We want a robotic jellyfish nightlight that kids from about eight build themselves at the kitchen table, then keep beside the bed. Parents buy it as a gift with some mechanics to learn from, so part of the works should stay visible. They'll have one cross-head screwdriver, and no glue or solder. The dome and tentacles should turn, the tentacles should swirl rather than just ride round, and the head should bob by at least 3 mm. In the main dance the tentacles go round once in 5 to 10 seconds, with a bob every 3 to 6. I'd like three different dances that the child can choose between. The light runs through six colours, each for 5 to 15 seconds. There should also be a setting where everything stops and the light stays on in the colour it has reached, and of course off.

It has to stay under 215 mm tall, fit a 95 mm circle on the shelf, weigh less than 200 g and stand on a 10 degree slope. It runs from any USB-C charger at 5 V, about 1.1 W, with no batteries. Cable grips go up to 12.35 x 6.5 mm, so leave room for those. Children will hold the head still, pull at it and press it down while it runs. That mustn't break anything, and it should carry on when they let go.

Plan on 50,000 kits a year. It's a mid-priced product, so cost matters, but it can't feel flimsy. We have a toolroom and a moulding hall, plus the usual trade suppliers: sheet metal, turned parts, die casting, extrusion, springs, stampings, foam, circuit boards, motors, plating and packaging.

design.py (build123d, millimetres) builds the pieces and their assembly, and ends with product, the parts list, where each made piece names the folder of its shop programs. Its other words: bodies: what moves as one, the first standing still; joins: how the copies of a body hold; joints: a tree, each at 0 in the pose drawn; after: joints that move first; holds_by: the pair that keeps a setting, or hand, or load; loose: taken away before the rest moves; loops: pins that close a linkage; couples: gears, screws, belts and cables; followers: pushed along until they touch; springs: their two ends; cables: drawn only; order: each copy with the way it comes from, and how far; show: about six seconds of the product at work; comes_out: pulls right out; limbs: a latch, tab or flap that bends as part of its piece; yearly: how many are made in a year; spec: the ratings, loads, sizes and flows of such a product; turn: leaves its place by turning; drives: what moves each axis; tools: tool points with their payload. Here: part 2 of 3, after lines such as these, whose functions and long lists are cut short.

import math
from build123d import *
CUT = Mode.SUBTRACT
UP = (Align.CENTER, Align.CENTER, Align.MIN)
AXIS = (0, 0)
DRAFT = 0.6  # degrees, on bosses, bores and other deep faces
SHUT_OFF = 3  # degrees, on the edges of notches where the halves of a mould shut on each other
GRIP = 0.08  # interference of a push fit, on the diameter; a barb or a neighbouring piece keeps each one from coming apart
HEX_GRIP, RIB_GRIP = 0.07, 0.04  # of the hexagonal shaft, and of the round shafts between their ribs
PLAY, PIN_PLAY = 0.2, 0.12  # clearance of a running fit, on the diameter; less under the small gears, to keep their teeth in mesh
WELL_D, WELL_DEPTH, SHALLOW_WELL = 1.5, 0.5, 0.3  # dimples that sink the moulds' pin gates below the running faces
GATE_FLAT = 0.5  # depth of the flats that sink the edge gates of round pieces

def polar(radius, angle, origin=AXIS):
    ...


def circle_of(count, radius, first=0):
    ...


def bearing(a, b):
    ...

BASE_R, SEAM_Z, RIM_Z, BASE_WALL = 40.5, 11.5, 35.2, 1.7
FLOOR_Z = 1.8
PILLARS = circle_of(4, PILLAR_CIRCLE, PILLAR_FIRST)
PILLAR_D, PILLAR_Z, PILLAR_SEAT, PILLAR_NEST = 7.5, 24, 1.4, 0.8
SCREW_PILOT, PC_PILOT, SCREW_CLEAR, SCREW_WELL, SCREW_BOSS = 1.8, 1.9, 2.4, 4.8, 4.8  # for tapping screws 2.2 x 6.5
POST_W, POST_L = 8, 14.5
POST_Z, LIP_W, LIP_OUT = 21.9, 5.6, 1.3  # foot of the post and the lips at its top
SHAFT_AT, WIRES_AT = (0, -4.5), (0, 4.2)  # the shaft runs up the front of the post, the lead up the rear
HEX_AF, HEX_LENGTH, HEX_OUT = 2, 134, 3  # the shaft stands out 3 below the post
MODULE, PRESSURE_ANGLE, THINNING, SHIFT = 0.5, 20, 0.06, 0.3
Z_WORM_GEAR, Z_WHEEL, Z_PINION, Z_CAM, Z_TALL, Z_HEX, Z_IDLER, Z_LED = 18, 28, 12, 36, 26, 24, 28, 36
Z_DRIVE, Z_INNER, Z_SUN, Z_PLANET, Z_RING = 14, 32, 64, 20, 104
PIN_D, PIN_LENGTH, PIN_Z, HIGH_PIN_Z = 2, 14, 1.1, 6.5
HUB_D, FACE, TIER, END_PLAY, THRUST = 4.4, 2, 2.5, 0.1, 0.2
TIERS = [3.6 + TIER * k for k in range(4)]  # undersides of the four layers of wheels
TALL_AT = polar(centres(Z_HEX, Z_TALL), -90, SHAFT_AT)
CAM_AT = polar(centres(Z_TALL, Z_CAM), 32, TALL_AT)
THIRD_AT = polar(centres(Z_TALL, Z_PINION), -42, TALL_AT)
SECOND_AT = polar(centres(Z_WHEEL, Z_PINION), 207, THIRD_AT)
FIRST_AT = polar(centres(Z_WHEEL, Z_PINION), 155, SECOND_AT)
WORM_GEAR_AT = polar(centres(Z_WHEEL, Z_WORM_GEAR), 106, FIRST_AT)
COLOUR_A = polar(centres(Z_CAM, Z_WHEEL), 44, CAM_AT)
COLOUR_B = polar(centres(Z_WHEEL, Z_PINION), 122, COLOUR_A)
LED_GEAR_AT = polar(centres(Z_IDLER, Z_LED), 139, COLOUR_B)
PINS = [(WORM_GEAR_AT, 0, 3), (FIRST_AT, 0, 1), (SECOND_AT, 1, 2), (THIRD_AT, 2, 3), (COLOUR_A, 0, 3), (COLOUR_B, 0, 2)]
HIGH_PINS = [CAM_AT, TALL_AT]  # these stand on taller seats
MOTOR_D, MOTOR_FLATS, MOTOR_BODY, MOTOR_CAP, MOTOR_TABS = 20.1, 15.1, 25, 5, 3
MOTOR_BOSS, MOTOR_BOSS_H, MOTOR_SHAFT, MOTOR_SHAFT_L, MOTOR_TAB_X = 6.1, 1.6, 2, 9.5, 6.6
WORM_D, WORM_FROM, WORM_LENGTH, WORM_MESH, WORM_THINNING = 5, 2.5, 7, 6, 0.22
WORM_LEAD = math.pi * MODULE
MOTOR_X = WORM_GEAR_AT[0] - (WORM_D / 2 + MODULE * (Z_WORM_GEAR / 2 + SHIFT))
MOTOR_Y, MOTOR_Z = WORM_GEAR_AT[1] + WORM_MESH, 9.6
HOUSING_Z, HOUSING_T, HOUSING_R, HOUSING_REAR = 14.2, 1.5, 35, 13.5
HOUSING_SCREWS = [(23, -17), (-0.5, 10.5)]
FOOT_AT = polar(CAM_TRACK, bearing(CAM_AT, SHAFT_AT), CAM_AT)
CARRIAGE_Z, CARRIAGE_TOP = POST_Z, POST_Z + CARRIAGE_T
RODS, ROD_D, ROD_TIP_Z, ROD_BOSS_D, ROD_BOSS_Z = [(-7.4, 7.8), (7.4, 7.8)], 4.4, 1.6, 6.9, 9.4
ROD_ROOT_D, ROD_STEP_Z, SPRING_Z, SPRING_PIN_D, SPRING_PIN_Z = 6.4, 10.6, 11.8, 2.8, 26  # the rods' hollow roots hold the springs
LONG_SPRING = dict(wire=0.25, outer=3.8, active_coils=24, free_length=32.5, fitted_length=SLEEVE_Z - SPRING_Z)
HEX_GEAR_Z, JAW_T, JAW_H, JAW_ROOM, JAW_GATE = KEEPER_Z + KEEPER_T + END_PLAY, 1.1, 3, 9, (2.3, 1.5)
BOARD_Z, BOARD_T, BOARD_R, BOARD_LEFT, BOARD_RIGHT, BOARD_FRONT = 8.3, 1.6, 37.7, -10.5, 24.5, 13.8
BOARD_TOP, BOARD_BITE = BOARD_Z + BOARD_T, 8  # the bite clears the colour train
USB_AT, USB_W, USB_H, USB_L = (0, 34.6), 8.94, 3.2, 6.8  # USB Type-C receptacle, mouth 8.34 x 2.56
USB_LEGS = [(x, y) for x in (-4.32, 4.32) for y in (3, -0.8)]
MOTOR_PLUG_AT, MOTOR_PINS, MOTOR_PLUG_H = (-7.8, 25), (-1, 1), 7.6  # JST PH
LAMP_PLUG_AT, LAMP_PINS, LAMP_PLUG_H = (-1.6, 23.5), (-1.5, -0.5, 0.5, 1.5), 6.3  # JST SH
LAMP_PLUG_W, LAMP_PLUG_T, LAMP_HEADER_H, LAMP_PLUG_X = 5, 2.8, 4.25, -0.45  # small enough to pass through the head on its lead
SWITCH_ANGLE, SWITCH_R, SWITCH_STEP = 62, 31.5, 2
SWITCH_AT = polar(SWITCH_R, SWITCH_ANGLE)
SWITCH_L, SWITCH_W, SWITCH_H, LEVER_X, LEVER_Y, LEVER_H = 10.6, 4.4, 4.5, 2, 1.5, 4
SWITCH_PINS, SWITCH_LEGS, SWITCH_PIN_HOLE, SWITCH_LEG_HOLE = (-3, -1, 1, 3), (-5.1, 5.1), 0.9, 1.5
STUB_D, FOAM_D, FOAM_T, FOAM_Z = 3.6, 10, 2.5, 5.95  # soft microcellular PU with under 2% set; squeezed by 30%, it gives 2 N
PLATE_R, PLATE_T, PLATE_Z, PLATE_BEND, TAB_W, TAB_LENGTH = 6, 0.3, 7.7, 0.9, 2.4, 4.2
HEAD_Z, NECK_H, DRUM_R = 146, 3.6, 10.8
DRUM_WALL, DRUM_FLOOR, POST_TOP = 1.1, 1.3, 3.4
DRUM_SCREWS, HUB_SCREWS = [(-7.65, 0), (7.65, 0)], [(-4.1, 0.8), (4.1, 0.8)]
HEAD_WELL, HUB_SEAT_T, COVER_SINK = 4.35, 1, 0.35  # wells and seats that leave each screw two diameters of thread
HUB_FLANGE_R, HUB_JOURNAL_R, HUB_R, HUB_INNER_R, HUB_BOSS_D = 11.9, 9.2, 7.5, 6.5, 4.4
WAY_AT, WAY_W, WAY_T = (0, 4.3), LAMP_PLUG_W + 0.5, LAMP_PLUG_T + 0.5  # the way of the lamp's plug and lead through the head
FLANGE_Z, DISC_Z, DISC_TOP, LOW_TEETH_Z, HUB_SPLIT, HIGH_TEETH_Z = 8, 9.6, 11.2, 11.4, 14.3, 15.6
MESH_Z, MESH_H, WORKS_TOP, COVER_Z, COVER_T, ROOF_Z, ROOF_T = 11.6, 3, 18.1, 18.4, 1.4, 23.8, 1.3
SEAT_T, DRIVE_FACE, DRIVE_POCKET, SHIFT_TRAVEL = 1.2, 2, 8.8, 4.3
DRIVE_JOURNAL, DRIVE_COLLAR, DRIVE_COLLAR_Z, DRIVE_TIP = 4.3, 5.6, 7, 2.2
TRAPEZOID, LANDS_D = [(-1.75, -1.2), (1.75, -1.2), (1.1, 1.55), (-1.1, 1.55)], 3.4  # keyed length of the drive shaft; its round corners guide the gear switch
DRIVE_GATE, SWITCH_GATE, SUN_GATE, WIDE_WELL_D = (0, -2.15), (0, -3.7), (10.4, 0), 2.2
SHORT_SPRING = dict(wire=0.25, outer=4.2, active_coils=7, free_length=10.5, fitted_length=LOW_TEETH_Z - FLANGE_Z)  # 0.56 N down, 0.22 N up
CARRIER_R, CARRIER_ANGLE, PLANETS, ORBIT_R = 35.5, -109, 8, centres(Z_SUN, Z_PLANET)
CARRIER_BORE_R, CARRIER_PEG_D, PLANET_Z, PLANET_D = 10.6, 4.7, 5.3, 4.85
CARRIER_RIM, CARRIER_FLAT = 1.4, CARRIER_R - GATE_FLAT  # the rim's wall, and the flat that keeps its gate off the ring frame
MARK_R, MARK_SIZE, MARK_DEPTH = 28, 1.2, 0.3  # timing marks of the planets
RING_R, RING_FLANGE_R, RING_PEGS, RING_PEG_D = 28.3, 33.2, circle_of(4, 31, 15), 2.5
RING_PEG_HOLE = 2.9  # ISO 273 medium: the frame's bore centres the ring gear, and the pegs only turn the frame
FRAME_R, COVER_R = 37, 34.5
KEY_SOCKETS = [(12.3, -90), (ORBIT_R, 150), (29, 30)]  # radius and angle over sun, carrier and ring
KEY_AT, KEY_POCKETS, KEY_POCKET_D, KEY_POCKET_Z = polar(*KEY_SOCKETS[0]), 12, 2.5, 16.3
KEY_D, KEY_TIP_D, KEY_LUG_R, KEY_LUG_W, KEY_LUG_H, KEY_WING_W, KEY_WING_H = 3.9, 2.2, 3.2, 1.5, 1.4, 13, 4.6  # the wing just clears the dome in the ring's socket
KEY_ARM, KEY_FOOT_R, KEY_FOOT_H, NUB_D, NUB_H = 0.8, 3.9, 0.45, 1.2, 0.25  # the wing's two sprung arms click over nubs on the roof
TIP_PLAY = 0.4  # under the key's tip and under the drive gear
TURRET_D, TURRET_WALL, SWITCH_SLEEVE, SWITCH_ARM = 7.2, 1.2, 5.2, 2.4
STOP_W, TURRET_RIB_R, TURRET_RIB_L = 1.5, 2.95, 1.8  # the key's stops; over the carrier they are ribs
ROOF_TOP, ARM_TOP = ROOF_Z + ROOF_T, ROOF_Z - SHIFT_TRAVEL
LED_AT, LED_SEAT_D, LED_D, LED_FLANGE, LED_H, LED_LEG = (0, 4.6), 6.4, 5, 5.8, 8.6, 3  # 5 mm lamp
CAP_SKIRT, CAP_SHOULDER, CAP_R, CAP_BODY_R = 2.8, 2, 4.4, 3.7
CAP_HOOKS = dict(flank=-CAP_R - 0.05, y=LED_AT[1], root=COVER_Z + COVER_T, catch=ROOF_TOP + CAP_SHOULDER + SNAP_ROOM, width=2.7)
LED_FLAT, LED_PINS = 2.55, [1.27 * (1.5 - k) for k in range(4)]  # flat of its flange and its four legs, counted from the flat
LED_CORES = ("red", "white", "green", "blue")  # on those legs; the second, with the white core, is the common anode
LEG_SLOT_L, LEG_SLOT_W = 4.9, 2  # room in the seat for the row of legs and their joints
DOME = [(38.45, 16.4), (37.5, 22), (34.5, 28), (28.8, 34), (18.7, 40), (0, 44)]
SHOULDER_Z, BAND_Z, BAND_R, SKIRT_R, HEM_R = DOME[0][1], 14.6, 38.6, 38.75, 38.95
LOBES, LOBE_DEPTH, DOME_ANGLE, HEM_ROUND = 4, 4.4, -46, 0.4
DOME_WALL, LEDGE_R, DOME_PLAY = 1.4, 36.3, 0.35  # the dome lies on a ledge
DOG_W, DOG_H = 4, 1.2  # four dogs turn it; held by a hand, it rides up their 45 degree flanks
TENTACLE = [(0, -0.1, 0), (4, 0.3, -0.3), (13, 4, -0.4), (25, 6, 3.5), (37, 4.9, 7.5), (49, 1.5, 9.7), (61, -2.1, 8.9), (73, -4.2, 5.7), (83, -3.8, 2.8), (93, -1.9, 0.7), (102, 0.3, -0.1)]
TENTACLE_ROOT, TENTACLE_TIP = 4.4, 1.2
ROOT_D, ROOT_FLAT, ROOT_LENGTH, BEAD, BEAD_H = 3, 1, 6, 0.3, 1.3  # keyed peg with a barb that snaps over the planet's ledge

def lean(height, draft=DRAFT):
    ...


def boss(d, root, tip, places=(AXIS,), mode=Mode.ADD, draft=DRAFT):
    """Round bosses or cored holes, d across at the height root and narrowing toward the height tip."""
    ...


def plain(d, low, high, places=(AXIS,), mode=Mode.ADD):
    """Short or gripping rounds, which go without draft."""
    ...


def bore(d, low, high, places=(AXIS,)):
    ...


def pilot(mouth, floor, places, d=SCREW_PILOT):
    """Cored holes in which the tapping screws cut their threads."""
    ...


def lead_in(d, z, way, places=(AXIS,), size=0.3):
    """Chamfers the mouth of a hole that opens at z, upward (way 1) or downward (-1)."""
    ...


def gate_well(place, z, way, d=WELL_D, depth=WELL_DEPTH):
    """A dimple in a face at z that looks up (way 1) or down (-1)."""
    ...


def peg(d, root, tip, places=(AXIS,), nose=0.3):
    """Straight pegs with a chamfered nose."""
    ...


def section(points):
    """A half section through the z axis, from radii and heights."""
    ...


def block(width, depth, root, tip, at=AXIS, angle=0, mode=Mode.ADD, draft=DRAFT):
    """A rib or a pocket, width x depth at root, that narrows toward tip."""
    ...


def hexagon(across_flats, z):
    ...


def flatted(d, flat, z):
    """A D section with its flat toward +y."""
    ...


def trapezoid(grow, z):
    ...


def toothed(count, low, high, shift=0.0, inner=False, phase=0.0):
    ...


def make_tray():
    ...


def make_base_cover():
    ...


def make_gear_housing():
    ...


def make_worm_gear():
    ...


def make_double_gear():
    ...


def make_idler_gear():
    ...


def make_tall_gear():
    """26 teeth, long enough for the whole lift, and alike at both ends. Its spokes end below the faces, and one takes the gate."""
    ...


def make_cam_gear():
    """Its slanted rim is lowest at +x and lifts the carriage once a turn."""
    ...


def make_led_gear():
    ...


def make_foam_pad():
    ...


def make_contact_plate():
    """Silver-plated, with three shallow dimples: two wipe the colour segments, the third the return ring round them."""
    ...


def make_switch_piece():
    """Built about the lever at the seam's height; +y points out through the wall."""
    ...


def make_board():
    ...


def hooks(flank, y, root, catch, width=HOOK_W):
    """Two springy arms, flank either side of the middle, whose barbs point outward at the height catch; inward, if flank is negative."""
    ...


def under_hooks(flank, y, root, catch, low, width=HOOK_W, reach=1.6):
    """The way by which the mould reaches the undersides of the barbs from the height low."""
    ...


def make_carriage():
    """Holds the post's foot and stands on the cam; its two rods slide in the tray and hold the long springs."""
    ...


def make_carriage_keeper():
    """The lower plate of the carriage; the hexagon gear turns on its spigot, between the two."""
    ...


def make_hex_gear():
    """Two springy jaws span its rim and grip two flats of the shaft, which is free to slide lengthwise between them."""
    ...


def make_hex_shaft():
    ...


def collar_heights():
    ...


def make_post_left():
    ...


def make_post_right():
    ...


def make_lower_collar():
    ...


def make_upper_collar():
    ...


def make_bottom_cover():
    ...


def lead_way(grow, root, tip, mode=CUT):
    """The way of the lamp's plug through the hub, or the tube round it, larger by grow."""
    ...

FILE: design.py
def make_hub_bottom():
    journal_top, boss_top = LOW_TEETH_Z - TIP_PLAY, COVER_Z - HUB_SEAT_T
    with BuildPart() as hub:
        plain(2 * HUB_FLANGE_R, FLANGE_Z, DISC_Z - END_PLAY)
        plain(2 * HUB_JOURNAL_R, FLANGE_Z, journal_top)
        # a wall inside the carrier's teeth, open where the drive gear turns
        with BuildSketch(Plane.XY.offset(journal_top)):
            Circle(HUB_R)
            Circle(HUB_R - 1.6, mode=CUT)
            with Locations((0, SHAFT_AT[1] + 1)):
                Rectangle(2 * HUB_R, HUB_R, align=(Align.CENTER, Align.MAX), mode=CUT)
        extrude(amount=HUB_SPLIT - journal_top, taper=1)
        boss(HUB_BOSS_D + 0.1, journal_top, boss_top, HUB_SCREWS)
        pilot(boss_top, journal_top - 1, HUB_SCREWS)
        # underneath: the drive shaft's bearing, the lead's tube and two screw bosses
        boss(DRIVE_COLLAR + 2.6, FLANGE_Z, POST_TOP, [SHAFT_AT])
        lead_way(1.3, FLANGE_Z, POST_TOP, Mode.ADD)
        with BuildPart():
            boss(HUB_BOSS_D + 0.1, FLANGE_Z, POST_TOP, DRUM_SCREWS)
            boss(2 * (DRUM_R - DRUM_WALL), FLANGE_Z, POST_TOP, mode=Mode.INTERSECT)
        pilot(POST_TOP, DISC_Z - 0.2, DRUM_SCREWS)
        boss(DRIVE_JOURNAL + PIN_PLAY, DRIVE_COLLAR_Z, POST_TOP, [SHAFT_AT], CUT)
        lead_in(DRIVE_JOURNAL + PIN_PLAY - 0.1, DRIVE_COLLAR_Z - END_PLAY / 2, 1, [SHAFT_AT])
        boss(DRIVE_COLLAR + 0.5, journal_top, DRIVE_COLLAR_Z - END_PLAY / 2, [SHAFT_AT], CUT)
        lead_way(lean(HUB_SPLIT - POST_TOP), HUB_SPLIT, POST_TOP)
    return hub.part


def drive_pocket(mode=CUT):
    """Where the drive gear rises through the hub's top and reaches out to the sun."""
    floor, reach = HIGH_TEETH_Z - END_PLAY, 8
    mouth = DRIVE_POCKET + 2 * lean(COVER_Z - HUB_SPLIT, SHUT_OFF)
    with BuildSketch(Plane.XY.offset(COVER_Z)) as sketch:
        with Locations((SHAFT_AT[0], SHAFT_AT[1] - reach / 2)):
            SlotCenterToCenter(reach, mouth, rotation=90)
    extrude(sketch.sketch, COVER_Z - floor, dir=(0, 0, -1), taper=SHUT_OFF, mode=mode)
    boss(mouth - 2 * lean(COVER_Z - floor, SHUT_OFF), floor, HUB_SPLIT, [SHAFT_AT], mode, SHUT_OFF)


def make_hub_top():
    flange_top = HIGH_TEETH_Z - END_PLAY
    with BuildPart() as hub:
        boss(2 * HUB_R, flange_top, COVER_Z)
        extrude(flatted(2 * HUB_FLANGE_R, HUB_FLANGE_R - GATE_FLAT, HUB_SPLIT), flange_top - HUB_SPLIT)
        boss(2 * HUB_INNER_R + 0.05, HUB_SPLIT, COVER_Z - HUB_SEAT_T, mode=CUT)
        drive_pocket()
        bore(SCREW_CLEAR, HUB_SPLIT, COVER_Z, HUB_SCREWS)
        lead_way(0, COVER_Z, COVER_Z - HUB_SEAT_T - 0.1)
    return hub.part


def make_carrier():
    holes, pegs = circle_of(PLANETS, ORBIT_R), circle_of(PLANETS // 2, ORBIT_R, 180 / PLANETS)
    with BuildPart() as carrier:
        rim = DISC_Z - 1.3
        extrude(flatted(2 * CARRIER_R, CARRIER_FLAT, rim), DISC_TOP - rim)
        extrude(flatted(2 * (CARRIER_R - CARRIER_RIM), CARRIER_FLAT - CARRIER_RIM, rim), DISC_Z - rim, mode=CUT)
        plain(2 * CARRIER_BORE_R, DISC_TOP, HUB_SPLIT - END_PLAY)
        for low, high in ((DISC_Z, LOW_TEETH_Z), (LOW_TEETH_Z + DRIVE_FACE, HUB_SPLIT)):
            bore(2 * HUB_JOURNAL_R + PLAY, low, high)
        toothed(Z_INNER, LOW_TEETH_Z, LOW_TEETH_Z + DRIVE_FACE, SHIFT, inner=True)
        boss(PLANET_D + 2.7, DISC_Z, PLANET_Z + 0.2, holes)
        boss(PLANET_D + PLAY, DISC_TOP, PLANET_Z, holes, CUT)
        # hollow pegs: the key's tip enters one to fix the carrier
        boss(CARRIER_PEG_D + 0.05, DISC_TOP, WORKS_TOP, pegs)
        boss(KEY_POCKET_D, WORKS_TOP, DISC_TOP, pegs, CUT)
        with BuildSketch(Plane.XY.offset(DISC_TOP)):  # an arrow at each planet, which that one's pointer must face
            with PolarLocations(MARK_R, PLANETS):
                RegularPolygon(MARK_SIZE, 3, rotation=180)
        extrude(amount=-MARK_DEPTH, mode=CUT)
    return carrier.part


def make_drive_shaft():
    with BuildPart() as shaft:
        boss(DRIVE_JOURNAL, DRIVE_COLLAR_Z, POST_TOP + END_PLAY)
        extrude(flatted(DRIVE_COLLAR, DRIVE_COLLAR / 2 - GATE_FLAT, DRIVE_COLLAR_Z), FLANGE_Z - DRIVE_COLLAR_Z)
        boss(LANDS_D + 0.1, FLANGE_Z, LOW_TEETH_Z - TIP_PLAY)
        extrude(trapezoid(0, LOW_TEETH_Z - TIP_PLAY), WORKS_TOP - LOW_TEETH_Z + TIP_PLAY)  # parallel, like the teeth of a gear
        boss(DRIVE_TIP, WORKS_TOP, ROOF_TOP)
        extrude(hexagon(HEX_AF - HEX_GRIP, POST_TOP), POST_Z - HEX_OUT + HEX_LENGTH - HEAD_Z - POST_TOP, mode=CUT)
        lead_in(HEX_AF - GRIP, POST_TOP + END_PLAY, -1, size=0.25)
    return shaft.part


def make_drive_gear():
    """The ends of its teeth are chamfered, to slide into mesh both ways."""
    tip, ease = MODULE * (Z_DRIVE / 2 + 1 + SHIFT) + 0.05, 0.25
    with BuildPart() as gear:
        toothed(Z_DRIVE, 0, DRIVE_FACE, SHIFT)
        revolve(section([(0, 0), (tip - 2 * ease, 0), (tip, ease), (tip, DRIVE_FACE - ease), (tip - 2 * ease, DRIVE_FACE), (0, DRIVE_FACE)]), Axis.Z, mode=Mode.INTERSECT)
        extrude(trapezoid(0.04, 0), DRIVE_FACE, mode=CUT)
        gate_well(DRIVE_GATE, 0, -1, WELL_D - 0.3)
    return gear.part


def make_gear_switch():
    """Built about the drive shaft. The key presses its eye down; the short spring lifts it, and the drive gear, into the sun."""
    reach = KEY_AT[1] - SHAFT_AT[1]
    with BuildPart() as switch:
        boss(SWITCH_SLEEVE + 0.1, ARM_TOP, LOW_TEETH_Z + DRIVE_FACE)
        with BuildSketch(Plane.XY.offset(ARM_TOP)):
            with Locations((0, reach / 2)):
                Rectangle(SWITCH_ARM, -reach)
            with Locations((0, reach)):
                Circle(KEY_TIP_D / 2 + 1.1)
                Circle(KEY_POCKET_D / 2, mode=CUT)
        extrude(amount=-SEAT_T)
        # two close bores, on the shaft's round corners and on its tip, so that the key can't cock the switch
        bore(LANDS_D + PIN_PLAY, LOW_TEETH_Z + DRIVE_FACE, ARM_TOP - 1)
        bore(DRIVE_TIP + PIN_PLAY, ARM_TOP - 1, ARM_TOP)
        gate_well(SWITCH_GATE, ARM_TOP, 1, depth=SHALLOW_WELL)
    return switch.part


def make_sun_gear():
    journal, hat = HUB_FLANGE_R + PLAY / 2, 14.6
    with BuildPart() as sun:
        toothed(Z_SUN, MESH_Z, MESH_Z + MESH_H)
        boss(2 * hat, MESH_Z + MESH_H, WORKS_TOP)
        boss(2 * journal + 2 * lean(4), MESH_Z, HIGH_TEETH_Z, mode=CUT)
        toothed(Z_INNER, HIGH_TEETH_Z, WORKS_TOP, SHIFT, inner=True)
        bore(KEY_POCKET_D, KEY_POCKET_Z, WORKS_TOP, circle_of(KEY_POCKETS, KEY_SOCKETS[0][0], KEY_SOCKETS[0][1] - CARRIER_ANGLE))
        gate_well(SUN_GATE, WORKS_TOP, 1, WIDE_WELL_D)
    return sun.part


def make_planet_gear():
    """Its pointer goes toward the carrier's arrow, which keeps neighbouring tentacles 5 mm apart; the notch above it holds the gate."""
    with BuildPart() as planet:
        toothed(Z_PLANET, MESH_Z, MESH_Z + MESH_H, phase=180 / Z_PLANET)
        plain(PLANET_D + 2, DISC_TOP + END_PLAY / 2, MESH_Z)
        boss(PLANET_D, DISC_TOP + END_PLAY / 2, PLANET_Z)
        boss(PLANET_D + 1, MESH_Z + MESH_H, COVER_Z - THRUST)
        with BuildSketch(Plane.XY.offset(MESH_Z + MESH_H)):
            with Locations((PLANET_D / 2 + 0.7, 0)):
                RegularPolygon(MARK_SIZE, 3)
        extrude(amount=2 * MARK_DEPTH)
        boss(ROOT_D + 2 * BEAD + 0.3, COVER_Z - THRUST, PLANET_Z + ROOT_LENGTH, mode=CUT)
        block(PLANET_D / 2, WELL_D, COVER_Z - THRUST, COVER_Z - THRUST - WELL_DEPTH, (PLANET_D / 2, 0), mode=CUT)
        extrude(flatted(ROOT_D, ROOT_FLAT, PLANET_Z), ROOT_LENGTH, mode=CUT)
    return planet.part


def make_ring_gear():
    clear = MODULE * (Z_RING / 2 + 1.6)
    with BuildPart() as ring:
        revolve(section([(20, MESH_Z), (RING_R - lean(4), MESH_Z), (RING_R, HIGH_TEETH_Z), (RING_FLANGE_R, HIGH_TEETH_Z),
                         (RING_FLANGE_R, WORKS_TOP), (clear + lean(4), WORKS_TOP), (clear, MESH_Z + MESH_H), (20, MESH_Z + MESH_H)]), Axis.Z)
        toothed(Z_RING, MESH_Z, MESH_Z + MESH_H, inner=True, phase=180 / Z_RING)
        bore(KEY_POCKET_D, KEY_POCKET_Z, WORKS_TOP, circle_of(KEY_POCKETS, KEY_SOCKETS[2][0]))
        peg(RING_PEG_D, HIGH_TEETH_Z, HIGH_TEETH_Z - 3, RING_PEGS)
    return ring.part


def dogs(first, grow, inner, outer, mode):
    """The dome's dogs between two radii, or their notches, larger by grow."""
    top, depth = DOG_W / 2 + grow, DOG_H + grow
    wedge = section([(-top, SHOULDER_Z), (depth - top, SHOULDER_Z - depth), (top - depth, SHOULDER_Z - depth), (top, SHOULDER_Z)])
    for k in range(LOBES):
        extrude(wedge.moved(Rot(0, 0, first + 360 * k / LOBES - 90) * Pos(0, (inner + outer) / 2, 0)), (outer - inner) / 2, both=True, mode=mode)


def make_ring_frame():
    """Runs on the carrier's rim; carries the ring gear inside and the dome outside."""
    runs, web, skirt = DISC_TOP + END_PLAY / 2, MESH_Z + 1.4, DISC_Z - 0.4
    inner, journal = RING_R + 0.1, CARRIER_R + 0.3
    with BuildPart() as frame:
        revolve(section([(inner, MESH_Z), (journal - 1.5, MESH_Z), (journal - 1.5, runs), (journal, runs), (journal, skirt), (FRAME_R - lean(5), skirt),
                         (FRAME_R, BAND_Z - 1), (FRAME_R, SHOULDER_Z - 0.15), (FRAME_R - 0.15, SHOULDER_Z),
                         (journal + lean(4), SHOULDER_Z), (journal, web), (inner, web)]), Axis.Z)
        boss(RING_PEG_HOLE + 2, web, HIGH_TEETH_Z, RING_PEGS, draft=1)
        bore(RING_PEG_HOLE, MESH_Z, HIGH_TEETH_Z, RING_PEGS)  # a clearance fit, which leaves the PC unstrained; the top cover keeps the pegs in
        lead_in(RING_PEG_HOLE, HIGH_TEETH_Z, 1, RING_PEGS)
        boss(RING_PEG_HOLE + 0.4, MESH_Z, web - 0.3, RING_PEGS, CUT, draft=5)
        dogs(DOME_ANGLE - CARRIER_ANGLE, 0.3, CARRIER_R - 1, FRAME_R + 1, CUT)
    return frame.part


def turret_room(grow, root, tip, mode):
    """The three key turrets and the gear switch's hood, inside (grow 0) or outside."""
    boss(TURRET_D + 2 * grow, root, tip, [polar(*socket) for socket in KEY_SOCKETS], mode)
    boss(SWITCH_SLEEVE + 0.5 + 2 * grow, root, tip, [SHAFT_AT], mode)
    block(SWITCH_ARM + 0.4 + 2 * grow, 4, root, tip, (0, (SHAFT_AT[1] + KEY_AT[1]) / 2), mode=mode)


def seat_ends():
    """Trims the lamp's seat, or its slot, to leaning ends."""
    block(WAY_W, 2 * LED_SEAT_D, COVER_Z, ROOF_TOP, LED_AT, mode=Mode.INTERSECT, draft=SHUT_OFF)


def lamp_slots(mode=CUT):
    """The slot through the lamp's seat for its plug, the one across it for its legs, and the mould's way to the barbs of the cap's hooks."""
    with BuildPart(mode=Mode.PRIVATE) as slots:
        block(LED_SEAT_D, WAY_T, COVER_Z, ROOF_TOP, LED_AT)
        seat_ends()
        with BuildSketch(Plane.XY.offset(COVER_Z)) as legs:
            with Locations(LED_AT):
                SlotOverall(LEG_SLOT_L, LEG_SLOT_W, rotation=90)
        extrude(legs.sketch, ROOF_TOP - COVER_Z, taper=DRAFT)
        add(under_hooks(**CAP_HOOKS, low=COVER_Z, reach=CAP_R + 1))
    add(slots.part, mode=mode)


def make_top_cover():
    top = COVER_Z + COVER_T
    with BuildPart() as cover:
        plain(2 * COVER_R, COVER_Z, top)
        turret_room(TURRET_WALL, top, ROOF_TOP, Mode.ADD)
        turret_room(0, COVER_Z, ROOF_Z, CUT)
        # a groove over the path of the sun's gate
        inner, outer, floor = SUN_GATE[0] - WIDE_WELL_D / 2, SUN_GATE[0] + WIDE_WELL_D / 2, COVER_Z + SHALLOW_WELL
        revolve(section([(inner - SHALLOW_WELL, COVER_Z), (outer + SHALLOW_WELL, COVER_Z), (outer, floor), (inner, floor)]), Axis.Z, mode=CUT)
        # keyholes, each with a stop and two nubs: the key locks clockwise over the sun, anticlockwise over carrier and ring
        for (radius, angle), way in zip(KEY_SOCKETS, (1, -1, -1)):
            place = polar(radius, angle)
            bore(KEY_D + 0.3, ROOF_Z, ROOF_TOP, [place])
            block(2 * KEY_LUG_R + 0.3, KEY_LUG_W + 0.3, ROOF_Z, ROOF_TOP, place, angle, CUT, draft=0)
            if radius == ORBIT_R:  # two ribs are the stop here; they reach down to keep a planet from rising into the turret
                for side in (-1, 1):
                    rib = polar(side * (KEY_LUG_W + STOP_W) / 2, angle, polar(side * TURRET_RIB_R, angle + way * 90, place))
                    block(STOP_W, TURRET_RIB_L, ROOF_Z, COVER_Z, rib, angle)
            else:
                stop = polar((KEY_LUG_W + STOP_W) / 2, angle, polar(TURRET_D / 2 - 0.5, angle + way * 90, place))
                block(STOP_W, STOP_W, ROOF_Z - KEY_LUG_H, ROOF_Z, stop, angle, draft=0)
            nubs = [polar(-side * (KEY_LUG_W + NUB_D + END_PLAY) / 2, angle, polar(side * (KEY_FOOT_R - 0.2), angle + way * 90, place)) for side in (-1, 1)]
            boss(NUB_D, ROOF_TOP, ROOF_TOP + NUB_H, nubs, draft=60)
        bore(DRIVE_TIP + PIN_PLAY - 2 * lean(ROOF_Z - WORKS_TOP), ROOF_Z, ROOF_TOP, [SHAFT_AT])
        lead_in(DRIVE_TIP - 0.1, ROOF_Z, -1, [SHAFT_AT], 0.4)
        bore(SCREW_CLEAR, COVER_Z, top, HUB_SCREWS)
        bore(HEAD_WELL, top - COVER_SINK, top, HUB_SCREWS)
        with BuildPart():  # the lamp's seat
            boss(LED_SEAT_D + 2 * lean(2.3), top, ROOF_TOP - 3, [LED_AT])
            peg(LED_SEAT_D, ROOF_TOP - 3, ROOF_TOP, [LED_AT], 0.15)
            seat_ends()
        add(hooks(**CAP_HOOKS))
        with BuildSketch(Plane.XY.offset(ROOF_TOP)):  # a lug against the flat of the lamp's flange
            with Locations(LED_AT):
                Circle(LED_SEAT_D / 2 - 0.15)
                with Locations((0, LED_FLAT + 0.03)):
                    Rectangle(LED_SEAT_D, LED_SEAT_D, align=(Align.CENTER, Align.MAX), mode=CUT)
        extrude(amount=0.6)
        lamp_slots()
    return cover.part


def make_key():
    """Drawn locked, with its lugs and wing along x. Each end of the wing is a sprung arm, whose foot stands on the roof."""
    edge, heel = KEY_WING_W / 2, ROOF_TOP + KEY_FOOT_H
    toe, body, root = KEY_FOOT_R - KEY_ARM / 2, heel + 2 * KEY_ARM, ROOF_TOP + KEY_WING_H - 1.3
    with BuildPart() as key:
        peg(KEY_TIP_D, ARM_TOP, KEY_POCKET_Z + TIP_PLAY)
        peg(KEY_D, ARM_TOP, body + 1)
        with BuildPart():
            block(2 * KEY_LUG_R, KEY_LUG_W, ROOF_Z - KEY_LUG_H, ROOF_Z, draft=0)
            chamfer(edges().group_by(Axis.Z)[-1].filter_by(Axis.X), 0.3)
            plain(2 * KEY_LUG_R, ROOF_Z - KEY_LUG_H, ROOF_Z, mode=Mode.INTERSECT)
        with BuildSketch(Plane.XZ) as wing:
            with BuildLine():
                Polyline((0, body), (edge - 2 * KEY_ARM, body), (edge - 2 * KEY_ARM, root), (edge - KEY_ARM, root), (edge - KEY_ARM, heel + KEY_ARM), (toe, heel + KEY_ARM),
                         (toe, ROOF_TOP), (toe + KEY_ARM, ROOF_TOP), (toe + KEY_ARM, heel), (edge, heel), (edge, ROOF_TOP + KEY_WING_H), (0, ROOF_TOP + KEY_WING_H), close=True)
            make_face()
            shoulder, *corners = wing.vertices().filter_by_position(Axis.X, edge - 2.1 * KEY_ARM, KEY_WING_W).sort_by(Axis.Y, reverse=True)
            fillet(corners, 0.35)
            fillet(wing.vertices().sort_by_distance(shoulder)[0], 1.9)
            mirror(about=Plane.YZ)
        extrude(amount=KEY_LUG_W / 2, both=True)
    return key.part


def make_led_cap():
    """Built from the lamp's seat. Its inner step holds the lamp's flange down; the top cover's hooks catch its shoulder."""
    seat, inner, crown = LED_SEAT_D / 2 + 0.05, LED_D / 2 + 0.15, LED_H - 2
    with BuildPart() as cap:
        with BuildSketch(Plane.XZ):
            with BuildLine():
                Polyline((inner - 0.08, crown), (inner, 1), (seat - 0.1, 1), (seat, 0), (seat + 0.03, 0.3 - CAP_SKIRT), (seat + 0.3, -CAP_SKIRT), (CAP_R + 0.05, -CAP_SKIRT),
                         (CAP_R, CAP_SHOULDER), (CAP_BODY_R, CAP_SHOULDER), (CAP_BODY_R - 0.08, crown))
                CenterArc((0, crown), CAP_BODY_R - 0.08, 0, 90)
                CenterArc((0, crown), inner - 0.08, 0, 90)
                Line((0, crown + inner - 0.08), (0, crown + CAP_BODY_R - 0.08))
            make_face()
        revolve(axis=Axis.Z)
    return cap.part


def hem_face(inner, outer):
    """The wavy face between two radii on which the dome's scalloped hem lies."""
    waves = [[Vector(*polar(r, a), LOBE_DEPTH * (1 - math.cos(math.radians(LOBES * a))) / 2) for a in range(0, 360, 9)] for r in (inner, outer)]
    return Face.make_surface_from_curves(*[Edge.make_spline(wave, periodic=True) for wave in waves]).rotate(Axis.Z, 360 / LOBES)


def make_dome():
    """Its lobes lie on x and y."""
    seat, hem = FRAME_R + DOME_PLAY, HEM_R - DOME_WALL + 0.15
    crown = DOME[-1][1]
    inside = [(LEDGE_R, SHOULDER_Z)] + [(r - (DOME_WALL + 0.2) * r / BAND_R, z - DOME_WALL * (z - SHOULDER_Z) / (crown - SHOULDER_Z)) for r, z in DOME[1:]]
    with BuildPart() as dome:
        with BuildSketch(Plane.XZ):
            with BuildLine():
                Spline(*DOME, tangents=((-0.08, 1), (-1, 0)), tangent_scalars=(1, 1))
                Spline(*inside, tangents=((-0.035, 1), (-1, 0)), tangent_scalars=(1, 1))
                Line(DOME[-1], inside[-1])
                Polyline(DOME[0], (BAND_R, SHOULDER_Z), (BAND_R + 0.02, BAND_Z), (SKIRT_R, BAND_Z), (HEM_R, -1), (hem, -1), (seat, SHOULDER_Z), inside[0])
            make_face()
        revolve(axis=Axis.Z)
        dogs(0, 0, LEDGE_R + 0.05, seat + 0.2, Mode.ADD)
        add(Solid.extrude(hem_face(hem - 2, HEM_R + 2), (0, 0, -8)), mode=CUT)
        fillet(dome.edges().filter_by(GeomType.BSPLINE).filter_by_position(Axis.Z, -1, LOBE_DEPTH + 1), HEM_ROUND)
    return dome.part


def tentacle_middle(count=26):
    """Points of the tentacle's middle line, from the root down."""
    line = Edge.make_spline([Vector(x, y, -depth) for depth, x, y in TENTACLE], parameters=[row[0] for row in TENTACLE])
    return [line.position_at(k / (count - 1)) for k in range(count)]


def make_tentacle():
    """A tapering spiral of one turn that hangs from its keyed peg."""
    length = TENTACLE[-1][0]
    with BuildPart() as tentacle:
        for point in tentacle_middle():
            with BuildSketch(Plane(origin=point, x_dir=(0, 1, 0), z_dir=(0, 0, 1))):
                Circle((TENTACLE_ROOT + (TENTACLE_ROOT - TENTACLE_TIP) * point.Z / length) / 2)
        loft()
        with Locations(point):
            Sphere(TENTACLE_TIP / 2, arc_size2=0, rotation=(0, 0, 90), align=(Align.CENTER, Align.CENTER, Align.MAX))
        extrude(flatted(ROOT_D + GRIP, ROOT_FLAT + GRIP / 2, 0), ROOT_LENGTH + END_PLAY)
        with BuildPart():
            boss(ROOT_D + 2 * BEAD, ROOT_LENGTH + END_PLAY, ROOT_LENGTH + BEAD_H, draft=25)
            extrude(flatted(2 * ROOT_D, ROOT_FLAT + GRIP / 2, ROOT_LENGTH), BEAD_H, mode=Mode.INTERSECT)
    return tentacle.part


# ================= Springs and bought parts
def coil(spring):
    with BuildPart() as tube:
        plain(spring["outer"], 0, spring["fitted_length"])
        bore(spring["outer"] - 2 * spring["wire"], 0, spring["fitted_length"])
    return tube.part


def make_long_spring():
    return coil(LONG_SPRING)


def make_short_spring():
    return coil(SHORT_SPRING)


def make_round_shaft():
    with BuildPart() as shaft:
        plain(PIN_D, 0, PIN_LENGTH)
        chamfer(shaft.edges().filter_by(GeomType.CIRCLE), 0.2)
    return shaft.part


def make_screw():
    with BuildPart() as screw:
        revolve(section([(0, -6.5), (0.2, -6.5), (1.1, -4.74), (1.1, 0), (2.1, 0), (2.1, 1.06), (1.4, 1.83), (0, 1.83)]), Axis.Z)
        for angle in (0, 90):  # cross recess
            block(2.2, 0.5, 1.83, 0.8, angle=angle, mode=CUT, draft=0)
    return screw.part

def make_motor():
    with BuildPart() as motor:
        for less, top, length in ((0, 0, MOTOR_BODY - MOTOR_CAP), (1, MOTOR_CAP - MOTOR_BODY, MOTOR_CAP)):  # can, end cap
            with BuildSketch(Plane.XY.offset(top)):
                Circle((MOTOR_D - less) / 2)
                Rectangle(MOTOR_D + 1, MOTOR_FLATS - less, mode=Mode.INTERSECT)
            extrude(amount=-length)
        fillet(motor.faces().sort_by(Axis.Z)[-1].edges(), 0.9)
        plain(MOTOR_BOSS, -MOTOR_BODY - MOTOR_TABS / 2, MOTOR_BOSS_H)
        bore(MOTOR_SHAFT + 0.04, -MOTOR_BODY + 1, MOTOR_BOSS_H)
        for side in (-1, 1):  # terminals
            block(0.4, 2, -MOTOR_BODY - MOTOR_TABS, -MOTOR_BODY, (side * MOTOR_TAB_X, 0), draft=0)
    return motor.part


def make_motor_shaft():
    with BuildPart() as shaft:
        peg(MOTOR_SHAFT, -MOTOR_BODY + 1.1, MOTOR_SHAFT_L, nose=0.2)
    return shaft.part


def make_worm():
    """Single start, right-handed; it comes pressed on the motor's shaft."""
    root, over = WORM_D / 2 - 1.25 * MODULE, WORM_D / 2 + MODULE + 0.05
    half = lambda r: (WORM_LEAD / 2 + WORM_THINNING) / 2 + (r - WORM_D / 2) * math.tan(math.radians(PRESSURE_ANGLE))
    groove = section([(root, -half(root)), (over, -half(over)), (over, half(over)), (root, half(root))])
    turn = Solid.sweep(groove.face(), Wire([Edge.make_helix(WORM_LEAD, WORM_LEAD, WORM_D / 2)]), is_frenet=True)
    with BuildPart() as worm:
        with Locations((0, 0, WORM_FROM)):
            Cylinder(WORM_D / 2 + MODULE, WORM_LENGTH, rotation=(0, 0, 90), align=UP)
        for k in range(1, 7):
            add(turn.moved(Pos(0, 0, k * WORM_LEAD)), mode=CUT)
        bore(MOTOR_SHAFT, 0, WORM_FROM + WORM_LENGTH)
    return worm.part


def make_led():
    """Standard 5 mm lamp with four legs in a row; the flange's flat lies at the row's end, by the red cathode."""
    with BuildPart() as led:
        extrude(flatted(LED_FLANGE, LED_FLAT, 0), 1)
        plain(LED_D, 1, LED_H)
        fillet(led.edges().group_by(Axis.Z)[-1], LED_D / 2 - 0.05)
        for y in LED_PINS:
            block(0.4, 0.4, -LED_LEG, 0, (0, y), draft=0)
    return led.part


def make_usb_socket():
    """USB Type-C receptacle with its mouth toward +y."""
    with BuildPart() as socket:
        with BuildSketch(Plane.XZ.offset(-USB_L / 2)):
            with Locations((0, USB_H / 2)):
                RectangleRounded(USB_W, USB_H, 1.5)
        extrude(amount=USB_L)
        with BuildSketch(Plane.XZ.offset(-USB_L / 2)):
            with Locations((0, USB_H / 2)):
                RectangleRounded(8.34, 2.56, 1.2)
                Rectangle(6.7, 0.7, mode=CUT)
        extrude(amount=6.2, mode=CUT)
        for x, y in USB_LEGS:
            block(0.25, 0.8, -1, USB_H / 2, (x, -y), draft=0)
    return socket.part


def make_motor_header():
    """JST PH top-entry header with its pins along y and a keyway in its +x wall."""
    with BuildPart() as body:
        block(4.5, 5.9, 0, 6, (0.55, 0), draft=0)
        block(3.5, 4.9, 1.5, 6, (0.55, 0), mode=CUT, draft=0)
        block(1, 1.6, 2.5, 6, (2.5, 0), mode=CUT, draft=0)
        for y in MOTOR_PINS:
            block(0.5, 0.5, -3.2, 5, (0, y), draft=0)
    return body.part


def make_motor_plug():
    with BuildPart() as body:
        block(3.5, 4.9, 1.5, 6, (0.55, 0), draft=0)
        block(4.3, 5.8, 6, MOTOR_PLUG_H, (0.55, 0), draft=0)
        block(0.6, 1.4, 2.7, 6, (2.5, 0), draft=0)
        for y in MOTOR_PINS:
            block(0.47, 0.47, 1.5, 5.2, (0, y), mode=CUT, draft=0)
    return body.part


def make_lamp_header():
    """JST SH top-entry header; its pins lie along y, off the middle, which keys the plug."""
    with BuildPart() as body:
        block(LAMP_PLUG_T + 0.1, LAMP_PLUG_W + 1, 0, LAMP_HEADER_H, (LAMP_PLUG_X, 0), draft=0)
        block(LAMP_PLUG_T - 0.9, LAMP_PLUG_W, 1.3, LAMP_HEADER_H, (LAMP_PLUG_X, 0), mode=CUT, draft=0)
        for y in LAMP_PINS:
            block(0.6, 0.2, 1.3, 3.4, (LAMP_PLUG_X - 0.3, y), draft=0)
            block(0.8, 0.2, 0, 0.2, (1.3, y), draft=0)
    return body.part


def make_lamp_plug():
    with BuildPart() as body:
        block(LAMP_PLUG_T - 0.9, LAMP_PLUG_W, 1.3, LAMP_HEADER_H, (LAMP_PLUG_X, 0), draft=0)
        block(LAMP_PLUG_T, LAMP_PLUG_W, LAMP_HEADER_H, LAMP_PLUG_H, (LAMP_PLUG_X, 0), draft=0)
        for y in LAMP_PINS:
            block(0.57, 0.17, 1.3, 3.6, (LAMP_PLUG_X - 0.3, y), mode=CUT, draft=0)
    return body.part


def make_switch_body():
    with BuildPart() as body:
        block(SWITCH_L - 0.4, SWITCH_W - 0.4, 0, SWITCH_H, draft=0)
        block(SWITCH_L, SWITCH_W, 0.8, SWITCH_H, draft=0)
        block(LEVER_X + 2 * SWITCH_STEP + 0.2, LEVER_Y + 0.2, SWITCH_H - 1, SWITCH_H, mode=CUT, draft=0)
        for x in SWITCH_PINS:
            block(0.6, 0.4, -3.2, 0.8, (x, 0), draft=0)
        for x in SWITCH_LEGS:
            block(0.3, 1.1, -3, 1, (x, 0), draft=0)
    return body.part


def make_switch_lever():
    with BuildPart() as lever:
        block(LEVER_X, LEVER_Y, SWITCH_H - 0.95, SWITCH_H + LEVER_H, (-SWITCH_STEP, 0), draft=0)
    return lever.part


# ================= How far each gear is turned, so that its teeth lie in its neighbour's gaps
def meshed(place, turn, count, other_place, other_count):
    line = bearing(place, other_place)
    return (line + 180 - (180 - (line - turn) * count) / other_count) % (360 / other_count)


SHAFT_TURN = -90 - (-90 - CARRIER_ANGLE) * Z_INNER / Z_DRIVE
TALL_TURN = meshed(SHAFT_AT, SHAFT_TURN, Z_HEX, TALL_AT, Z_TALL)
CAM_TURN = meshed(TALL_AT, TALL_TURN, Z_TALL, CAM_AT, Z_CAM)
CAM_TURN += 360 / Z_CAM * round((bearing(CAM_AT, FOOT_AT) - CAM_TURN) * Z_CAM / 360)
TURN_3 = meshed(TALL_AT, TALL_TURN, Z_TALL, THIRD_AT, Z_PINION)
TURN_2 = meshed(THIRD_AT, TURN_3, Z_WHEEL, SECOND_AT, Z_PINION)
TURN_1 = meshed(SECOND_AT, TURN_2, Z_WHEEL, FIRST_AT, Z_PINION)
WORM_GEAR_TURN = meshed(FIRST_AT, TURN_1, Z_WHEEL, WORM_GEAR_AT, Z_WORM_GEAR)
WORM_TURN = -360 * WORM_MESH / WORM_LEAD - Z_WORM_GEAR * (WORM_GEAR_TURN - 180)
TURN_4 = meshed(CAM_AT, CAM_TURN, Z_CAM, COLOUR_A, Z_WHEEL)
TURN_5 = meshed(COLOUR_A, TURN_4, Z_PINION, COLOUR_B, Z_WHEEL)
TURN_6 = meshed(COLOUR_B, TURN_5, Z_PINION, COLOUR_A, Z_WHEEL)
IDLER_TURN = meshed(COLOUR_A, TURN_6, Z_PINION, COLOUR_B, Z_IDLER)
LED_GEAR_TURN = meshed(COLOUR_B, IDLER_TURN, Z_IDLER, LED_GEAR_AT, Z_LED)
PLANET_ANGLES = [CARRIER_ANGLE + 360 * k / PLANETS for k in range(PLANETS)]


def put(place, z, turn=0, flipped=False):
    return Pos(*place, z) * Rot(0, 0, turn) * Rot(180 * flipped, 0, 0)


def on_tier(place, tier, turn, flipped=False):
    """A gear whose wheel lies on that tier; flipped, its pinion points down."""
    return put(place, TIERS[tier] + (FACE + THRUST if flipped else -THRUST), turn, flipped)


if __name__ == "__main__":
    double, round_shaft, screw = make_double_gear(), make_round_shaft(), make_screw()
    planet, tentacle, long_spring = make_planet_gear(), make_tentacle(), make_long_spring()
    motor = Pos(MOTOR_X, MOTOR_Y, MOTOR_Z) * Rot(90, 0, 0)
    switch = put(SWITCH_AT, BOARD_TOP, SWITCH_ANGLE - 90)
    head, turned = put(AXIS, HEAD_Z), put(AXIS, HEAD_Z, CARRIER_ANGLE)
    assembly = Compound(children=[
        Location() * make_tray(),  # Tray-1
        Location() * make_base_cover(),  # Base cover-1
        Location() * make_gear_housing(),  # Gear housing-1
        *[put(place, PIN_Z) * round_shaft for place, *_ in PINS],  # Round shaft
        *[put(place, HIGH_PIN_Z) * round_shaft for place in HIGH_PINS],  # Round shaft
        motor * make_motor(),  # Motor-1
        motor * make_motor_shaft(),  # Motor shaft-1
        motor * Rot(0, 0, WORM_TURN) * make_worm(),  # Worm-1
        on_tier(WORM_GEAR_AT, 0, WORM_GEAR_TURN) * make_worm_gear(),  # Gear 18T-1
        on_tier(FIRST_AT, 0, TURN_1) * double,  # Double gear-1
        on_tier(SECOND_AT, 1, TURN_2) * double,  # Double gear-2
        on_tier(THIRD_AT, 2, TURN_3) * double,  # Double gear-3
        on_tier(COLOUR_A, 3, TURN_4, True) * double,  # Double gear-4
        on_tier(COLOUR_B, 2, TURN_5, True) * double,  # Double gear-5
        on_tier(COLOUR_A, 1, TURN_6, True) * double,  # Double gear-6
        on_tier(CAM_AT, 3, CAM_TURN) * make_cam_gear(),  # Cam gear-1
        on_tier(TALL_AT, 3, TALL_TURN) * make_tall_gear(),  # Gear 26T-1
        on_tier(COLOUR_B, 0, IDLER_TURN) * make_idler_gear(),  # Gear 28T-1
        put(LED_GEAR_AT, FLOOR_Z, LED_GEAR_TURN) * make_led_gear(),  # LED gear-1
        put(LED_GEAR_AT, FOAM_Z) * make_foam_pad(),  # Foam pad-1
        put(LED_GEAR_AT, PLATE_Z, LED_GEAR_TURN) * make_contact_plate(),  # Contact plate-1
        put(AXIS, BOARD_Z) * make_board(),  # Circuit board-1
        put(USB_AT, BOARD_TOP) * make_usb_socket(),  # USB-C socket-1
        put(LAMP_PLUG_AT, BOARD_TOP) * make_lamp_header(),  # Lamp header-1
        put(MOTOR_PLUG_AT, BOARD_TOP) * make_motor_header(),  # Motor header-1
        put(LAMP_PLUG_AT, BOARD_TOP) * make_lamp_plug(),  # Lamp plug-1
        put(MOTOR_PLUG_AT, BOARD_TOP) * make_motor_plug(),  # Motor plug-1
        switch * make_switch_body(),  # Slide switch body-1
        switch * make_switch_lever(),  # Slide switch lever-1
        switch * Pos(-SWITCH_STEP, 0, SEAM_Z - BOARD_TOP) * make_switch_piece(),  # Switch piece-1
        *[put(place, SPRING_Z) * long_spring for place in RODS],  # Long spring
        Location() * make_carriage(),  # Carriage-1
        Location() * make_carriage_keeper(),  # Carriage keeper-1
        put(SHAFT_AT, HEX_GEAR_Z, SHAFT_TURN) * make_hex_gear(),  # Hexagon gear-1
        put(SHAFT_AT, POST_Z - HEX_OUT, SHAFT_TURN) * make_hex_shaft(),  # Hexagonal shaft-1
        put(AXIS, POST_Z) * make_post_left(),  # Post left-1
        put(AXIS, POST_Z) * make_post_right(),  # Post right-1
        put(AXIS, collar_heights()[0]) * make_lower_collar(),  # Lower collar-1
        put(AXIS, collar_heights()[1]) * make_upper_collar(),  # Upper collar-1
        head * make_bottom_cover(),  # Bottom cover-1
        head * make_hub_bottom(),  # Hub bottom-1
        head * make_hub_top(),  # Hub top-1
        turned * make_carrier(),  # Planet carrier-1
        put(SHAFT_AT, HEAD_Z, SHAFT_TURN) * make_drive_shaft(),  # Drive shaft-1
        put(SHAFT_AT, HEAD_Z + FLANGE_Z) * make_short_spring(),  # Short spring-1
        put(SHAFT_AT, HEAD_Z + LOW_TEETH_Z, SHAFT_TURN) * make_drive_gear(),  # Drive gear-1
        put(SHAFT_AT, HEAD_Z) * make_gear_switch(),  # Gear switch-1
        turned * make_sun_gear(),  # Sun gear-1
        *[put(polar(ORBIT_R, a), HEAD_Z, a) * planet for a in PLANET_ANGLES],  # Planet gear
        *[put(polar(ORBIT_R, a), HEAD_Z + PLANET_Z, a) * tentacle for a in PLANET_ANGLES],  # Tentacle
        turned * make_ring_gear(),  # Ring gear-1
        turned * make_ring_frame(),  # Ring frame-1
        head * make_top_cover(),  # Top cover-1
        put(KEY_AT, HEAD_Z) * make_key(),  # Key-1
        put(LED_AT, HEAD_Z + ROOF_TOP) * make_led(),  # RGB LED-1
        put(LED_AT, HEAD_Z + ROOF_TOP) * make_led_cap(),  # LED cap-1
        put(AXIS, HEAD_Z, DOME_ANGLE) * make_dome(),  # Dome-1
        *[put(place, HEAD_Z + COVER_Z + COVER_T - COVER_SINK) * screw for place in HUB_SCREWS],  # Screw
        *[put(place, HEAD_Z + POST_TOP - SEAT_T, flipped=True) * screw for place in DRUM_SCREWS],  # Screw
        *[put(place, HOUSING_Z + HOUSING_T) * screw for place in HOUSING_SCREWS],  # Screw
        *[put(place, PILLAR_Z - PILLAR_SEAT, flipped=True) * screw for place in PILLARS],  # Screw
    ])

Z_UP = [0, 0, 1]
MOTOR_NAME = "small brushed DC motor 130 with worm, 5 V, 6000 rpm, 0.15 A"
SWITCH_NAME = "slide switch SP3T, 3 positions, 50 V 0.5 A, 10.6 x 4.4, 2 mm travel, lever 4"
ACETAL, BLACK, GLOW = "white plastic", "#1e1f22 plastic", "#a9dbe8 translucent plastic"
MOTOR_RPM, MOTOR_RATED, MOTOR_STALL = 6000, 0.0004, 0.0018  # N m
REDUCTION = Z_WHEEL * (Z_WHEEL / Z_PINION) ** 2 * (Z_HEX / Z_PINION) * (Z_INNER / Z_DRIVE)  # motor to carrier
NEUTRAL = (HIGH_TEETH_Z - LOW_TEETH_Z) / 2  # lift of the key at which the drive gear is between carrier and sun
DOME_LIFT = 45
KEY_ARMS = {"left key arm": -1, "right key arm": 1}
SWITCH_WAY = [*polar(1, SWITCH_ANGLE - 90), 0]


def made(name, material, finish, **more):
    return {name: {"folder": name.lower().replace(" ", "_"), "material": material, "finish": finish, **more}}


def hinge(name, on, place, z):
    return {"name": name, "type": "hinge", "on": on, "moves": name, "at": [*place, z], "axis": Z_UP}


def mesh(follows, drive, ratio, follower, driver, **more):
    return {"follows": follows, "drive": drive, "ratio": ratio, "between": [follower, driver], **more}


def down(*copies, travel=30):
    return {"put": list(copies), "from": [0, 0, 1], "travel": travel}


def up(*copies, travel=30):
    return {"put": list(copies), "from": [0, 0, -1], "travel": travel}


def copies(name, first, last):
    return [f"{name}-{k}" for k in range(first, last + 1)]


def lamp_wire(k, colour):
    """One core of the lamp's lead: from its plug, in a loop that lets head and cover lie beside the open tray, to the post's foot, and up to the lamp's leg."""
    x, y, level = (-0.45, -0.45, 0.45, 0.45)[k], WIRES_AT[1] + (-0.45, 0.45, 0.45, -0.45)[k], CARRIAGE_TOP + (1, 1.9, 1.9, 1)[k]
    start, loop = [LAMP_PLUG_AT[0] + LAMP_PLUG_X, LAMP_PLUG_AT[1] + LAMP_PINS[k], BOARD_TOP + LAMP_PLUG_H], CARRIAGE_TOP + 1 + 0.9 * k
    return {"d": 0.8, "finish": colour + " plastic", "through": [
        ["frame", start, Z_UP], ["frame", [6, start[1], loop], [1, 0, 0]], ["frame", [19, 18, loop], [1, -1, 0]], ["frame", [27, 5, loop], [0, -1, 0]],
        ["frame", [21.5, -0.5, loop], [-1, 0, 0]], ["frame", [16, 6, loop], [0, 1, 0]], ["frame", [7, 16, loop], [-1, 0, 0]],
        ["lift", [x, POST_L / 2 + 2, level], [0, -1, 0]], ["lift", [x, y, level + 4], Z_UP],
        ["lift", [x, y, HEAD_Z + HIGH_TEETH_Z], Z_UP], ["lift", [LED_AT[0], LED_AT[1] + LED_PINS[LED_CORES.index(colour)], HEAD_Z + ROOF_TOP - LED_LEG], Z_UP]]}


def motor_wire(k, colour):
    start = [MOTOR_PLUG_AT[0], MOTOR_PLUG_AT[1] + MOTOR_PINS[k], BOARD_TOP + MOTOR_PLUG_H]
    x, y = MOTOR_X + (1, -1)[k] * MOTOR_TAB_X, MOTOR_Y + MOTOR_BODY + MOTOR_TABS - 0.8
    return {"d": 1, "finish": colour + " plastic", "through": [
        ["frame", start, Z_UP], ["frame", [(start[0] + x) / 2, y + 1.5, 22 + 2 * k], [-1, -0.2, 0]], ["frame", [x, y, MOTOR_Z + 1], [0, 0, -1]]]}


product = {
    "name": "Robotic jellyfish nightlight",
    "yearly": 50000,
    "pieces": {
        **made("Tray", "PC", "clear"), **made("Base cover", "ABS", BLACK), **made("Gear housing", "ABS", "light grey plastic"),
        **made("Gear 18T", "acetal (POM)", ACETAL), **made("Double gear", "acetal (POM)", ACETAL), **made("Cam gear", "acetal (POM)", ACETAL),
        **made("Gear 26T", "acetal (POM)", ACETAL), **made("Gear 28T", "acetal (POM)", ACETAL), **made("LED gear", "acetal (POM)", ACETAL),
        **made("Foam pad", "foam", "dark grey foam"), **made("Contact plate", "phosphor bronze", "silver"),
        **made("Circuit board", "FR4", "green"), **made("Switch piece", "ABS", BLACK),
        **made("Long spring", "stainless steel 304", "stainless steel"), **made("Short spring", "stainless steel 304", "stainless steel"),
        **made("Carriage", "ABS", BLACK), **made("Carriage keeper", "ABS", BLACK), **made("Hexagon gear", "acetal (POM)", ACETAL),
        **made("Hexagonal shaft", "free-cutting steel 11SMnPb30", "nickel"),
        **made("Post left", "ABS", BLACK), **made("Post right", "ABS", BLACK), **made("Lower collar", "ABS", BLACK), **made("Upper collar", "ABS", BLACK),
        **made("Bottom cover", "ABS", BLACK), **made("Hub bottom", "ABS", BLACK), **made("Hub top", "ABS", BLACK),
        **made("Planet carrier", "PC", "clear"), **made("Drive shaft", "acetal (POM)", ACETAL), **made("Drive gear", "acetal (POM)", ACETAL),
        **made("Gear switch", "acetal (POM)", ACETAL), **made("Sun gear", "acetal (POM)", ACETAL), **made("Planet gear", "acetal (POM)", ACETAL),
        **made("Ring gear", "acetal (POM)", ACETAL), **made("Ring frame", "PC", "clear"), **made("Top cover", "PC", "clear"),
        **made("Key", "acetal (POM)", ACETAL), **made("LED cap", "PP", "white translucent plastic"), **made("Dome", "PC", GLOW),
        **made("Tentacle", "TPU", "#aeb0dc translucent plastic"),
        "Round shaft": {"bought": "ISO2338 2x14"},
        "Screw": {"bought": "TAPPING 2.2x6.5"},
        "Motor": {"bought": MOTOR_NAME, "material": "steel", "finish": "zinc steel", "grams": 16.6},
        "Motor shaft": {"bought": MOTOR_NAME, "material": "steel", "finish": "steel", "grams": 0.8},
        "Worm": {"bought": MOTOR_NAME, "material": "brass", "finish": "brass", "grams": 0.85},
        "RGB LED": {"bought": "RGB LED 5 mm, common anode, 3 x 20 mA, with lead", "material": "epoxy", "finish": "clear", "grams": 0.3},
        "USB-C socket": {"bought": "USB-C receptacle GCT USB4125, 6 pins, 5 V 3 A", "material": "stainless steel 304", "finish": "nickel", "grams": 0.6},
        "Lamp header": {"bought": "JST BM04B-SRSS-TB header, 4 pins, 1 A", "material": "PA6", "finish": "white plastic", "grams": 0.1},
        "Motor header": {"bought": "JST B2B-PH-K header, 2 pins, 2 A", "material": "PA6", "finish": "white plastic", "grams": 0.1},
        "Lamp plug": {"bought": "JST SHR-04V-S plug, 1 A", "material": "PA6", "finish": "white plastic", "grams": 0.07},
        "Motor plug": {"bought": "JST PHR-2 plug, 2 A", "material": "PA6", "finish": "white plastic", "grams": 0.1},
        "Slide switch body": {"bought": SWITCH_NAME, "material": "zinc steel", "finish": "zinc steel", "grams": 0.46},
        "Slide switch lever": {"bought": SWITCH_NAME, "material": "pom", "finish": "black plastic", "grams": 0.04},
    },
    "bodies": {
        "frame": ["Tray-1"],
        "motor": ["Motor shaft-1", "Worm-1"],
        "worm gear": ["Gear 18T-1"],
        **{f"double gear {k}": [f"Double gear-{k}"] for k in range(1, 7)},
        "cam": ["Cam gear-1"],
        "tall gear": ["Gear 26T-1"],
        "idler": ["Gear 28T-1"],
        "colour wiper": ["LED gear-1", "Foam pad-1", "Contact plate-1"],
        "switch": ["Slide switch lever-1", "Switch piece-1"],
        "lift": ["Carriage-1", "Carriage keeper-1", "Post left-1", "Post right-1", "Lower collar-1", "Upper collar-1", "Bottom cover-1",
                 "Hub bottom-1", "Hub top-1", "Top cover-1", "RGB LED-1", "LED cap-1", *copies("Screw", 1, 4)],
        "shaft": ["Hexagon gear-1", "Hexagonal shaft-1", "Drive shaft-1", "Short spring-1"],
        "drive gear": ["Drive gear-1"],
        "gear switch": ["Gear switch-1"],
        "key": ["Key-1"],
        "sun": ["Sun gear-1"],
        "orbit": ["Planet carrier-1"],
        **{f"tentacle {k}": [f"Planet gear-{k}", f"Tentacle-{k}"] for k in range(1, PLANETS + 1)},
        "ring": ["Ring gear-1", "Ring frame-1"],
        "dome": ["Dome-1"],
    },
    "joins": [
        # The round shafts, the motor and the board have no join: tray, gear housing and base cover shut them in. So do carrier and top cover with the ring gear and its frame.
        *[[part, "Circuit board-1", "solder"] for part in ("USB-C socket-1", "Lamp header-1", "Motor header-1", "Slide switch body-1")],
        ["Lamp plug-1", "Lamp header-1", "press"], ["Motor plug-1", "Motor header-1", "press"],  # held by their sprung contacts
        ["Switch piece-1", "Slide switch lever-1", "press"],
        ["Post left-1", "Post right-1", "press"], ["Carriage keeper-1", "Carriage-1", "snap"],
        *[[ring, half, "snap"] for ring in ("Carriage-1", "Lower collar-1", "Upper collar-1") for half in ("Post left-1", "Post right-1")],
        ["Drive shaft-1", "Hexagonal shaft-1", "press"],
        ["Hexagon gear-1", "Hexagonal shaft-1", "press"],  # the light push fit of its two sprung jaws, which let the shaft slide at 3 N and click round at 30 N mm
        ["LED cap-1", "Top cover-1", "snap"],
        *[[f"Tentacle-{k}", f"Planet gear-{k}", "snap"] for k in range(1, PLANETS + 1)],
    ],
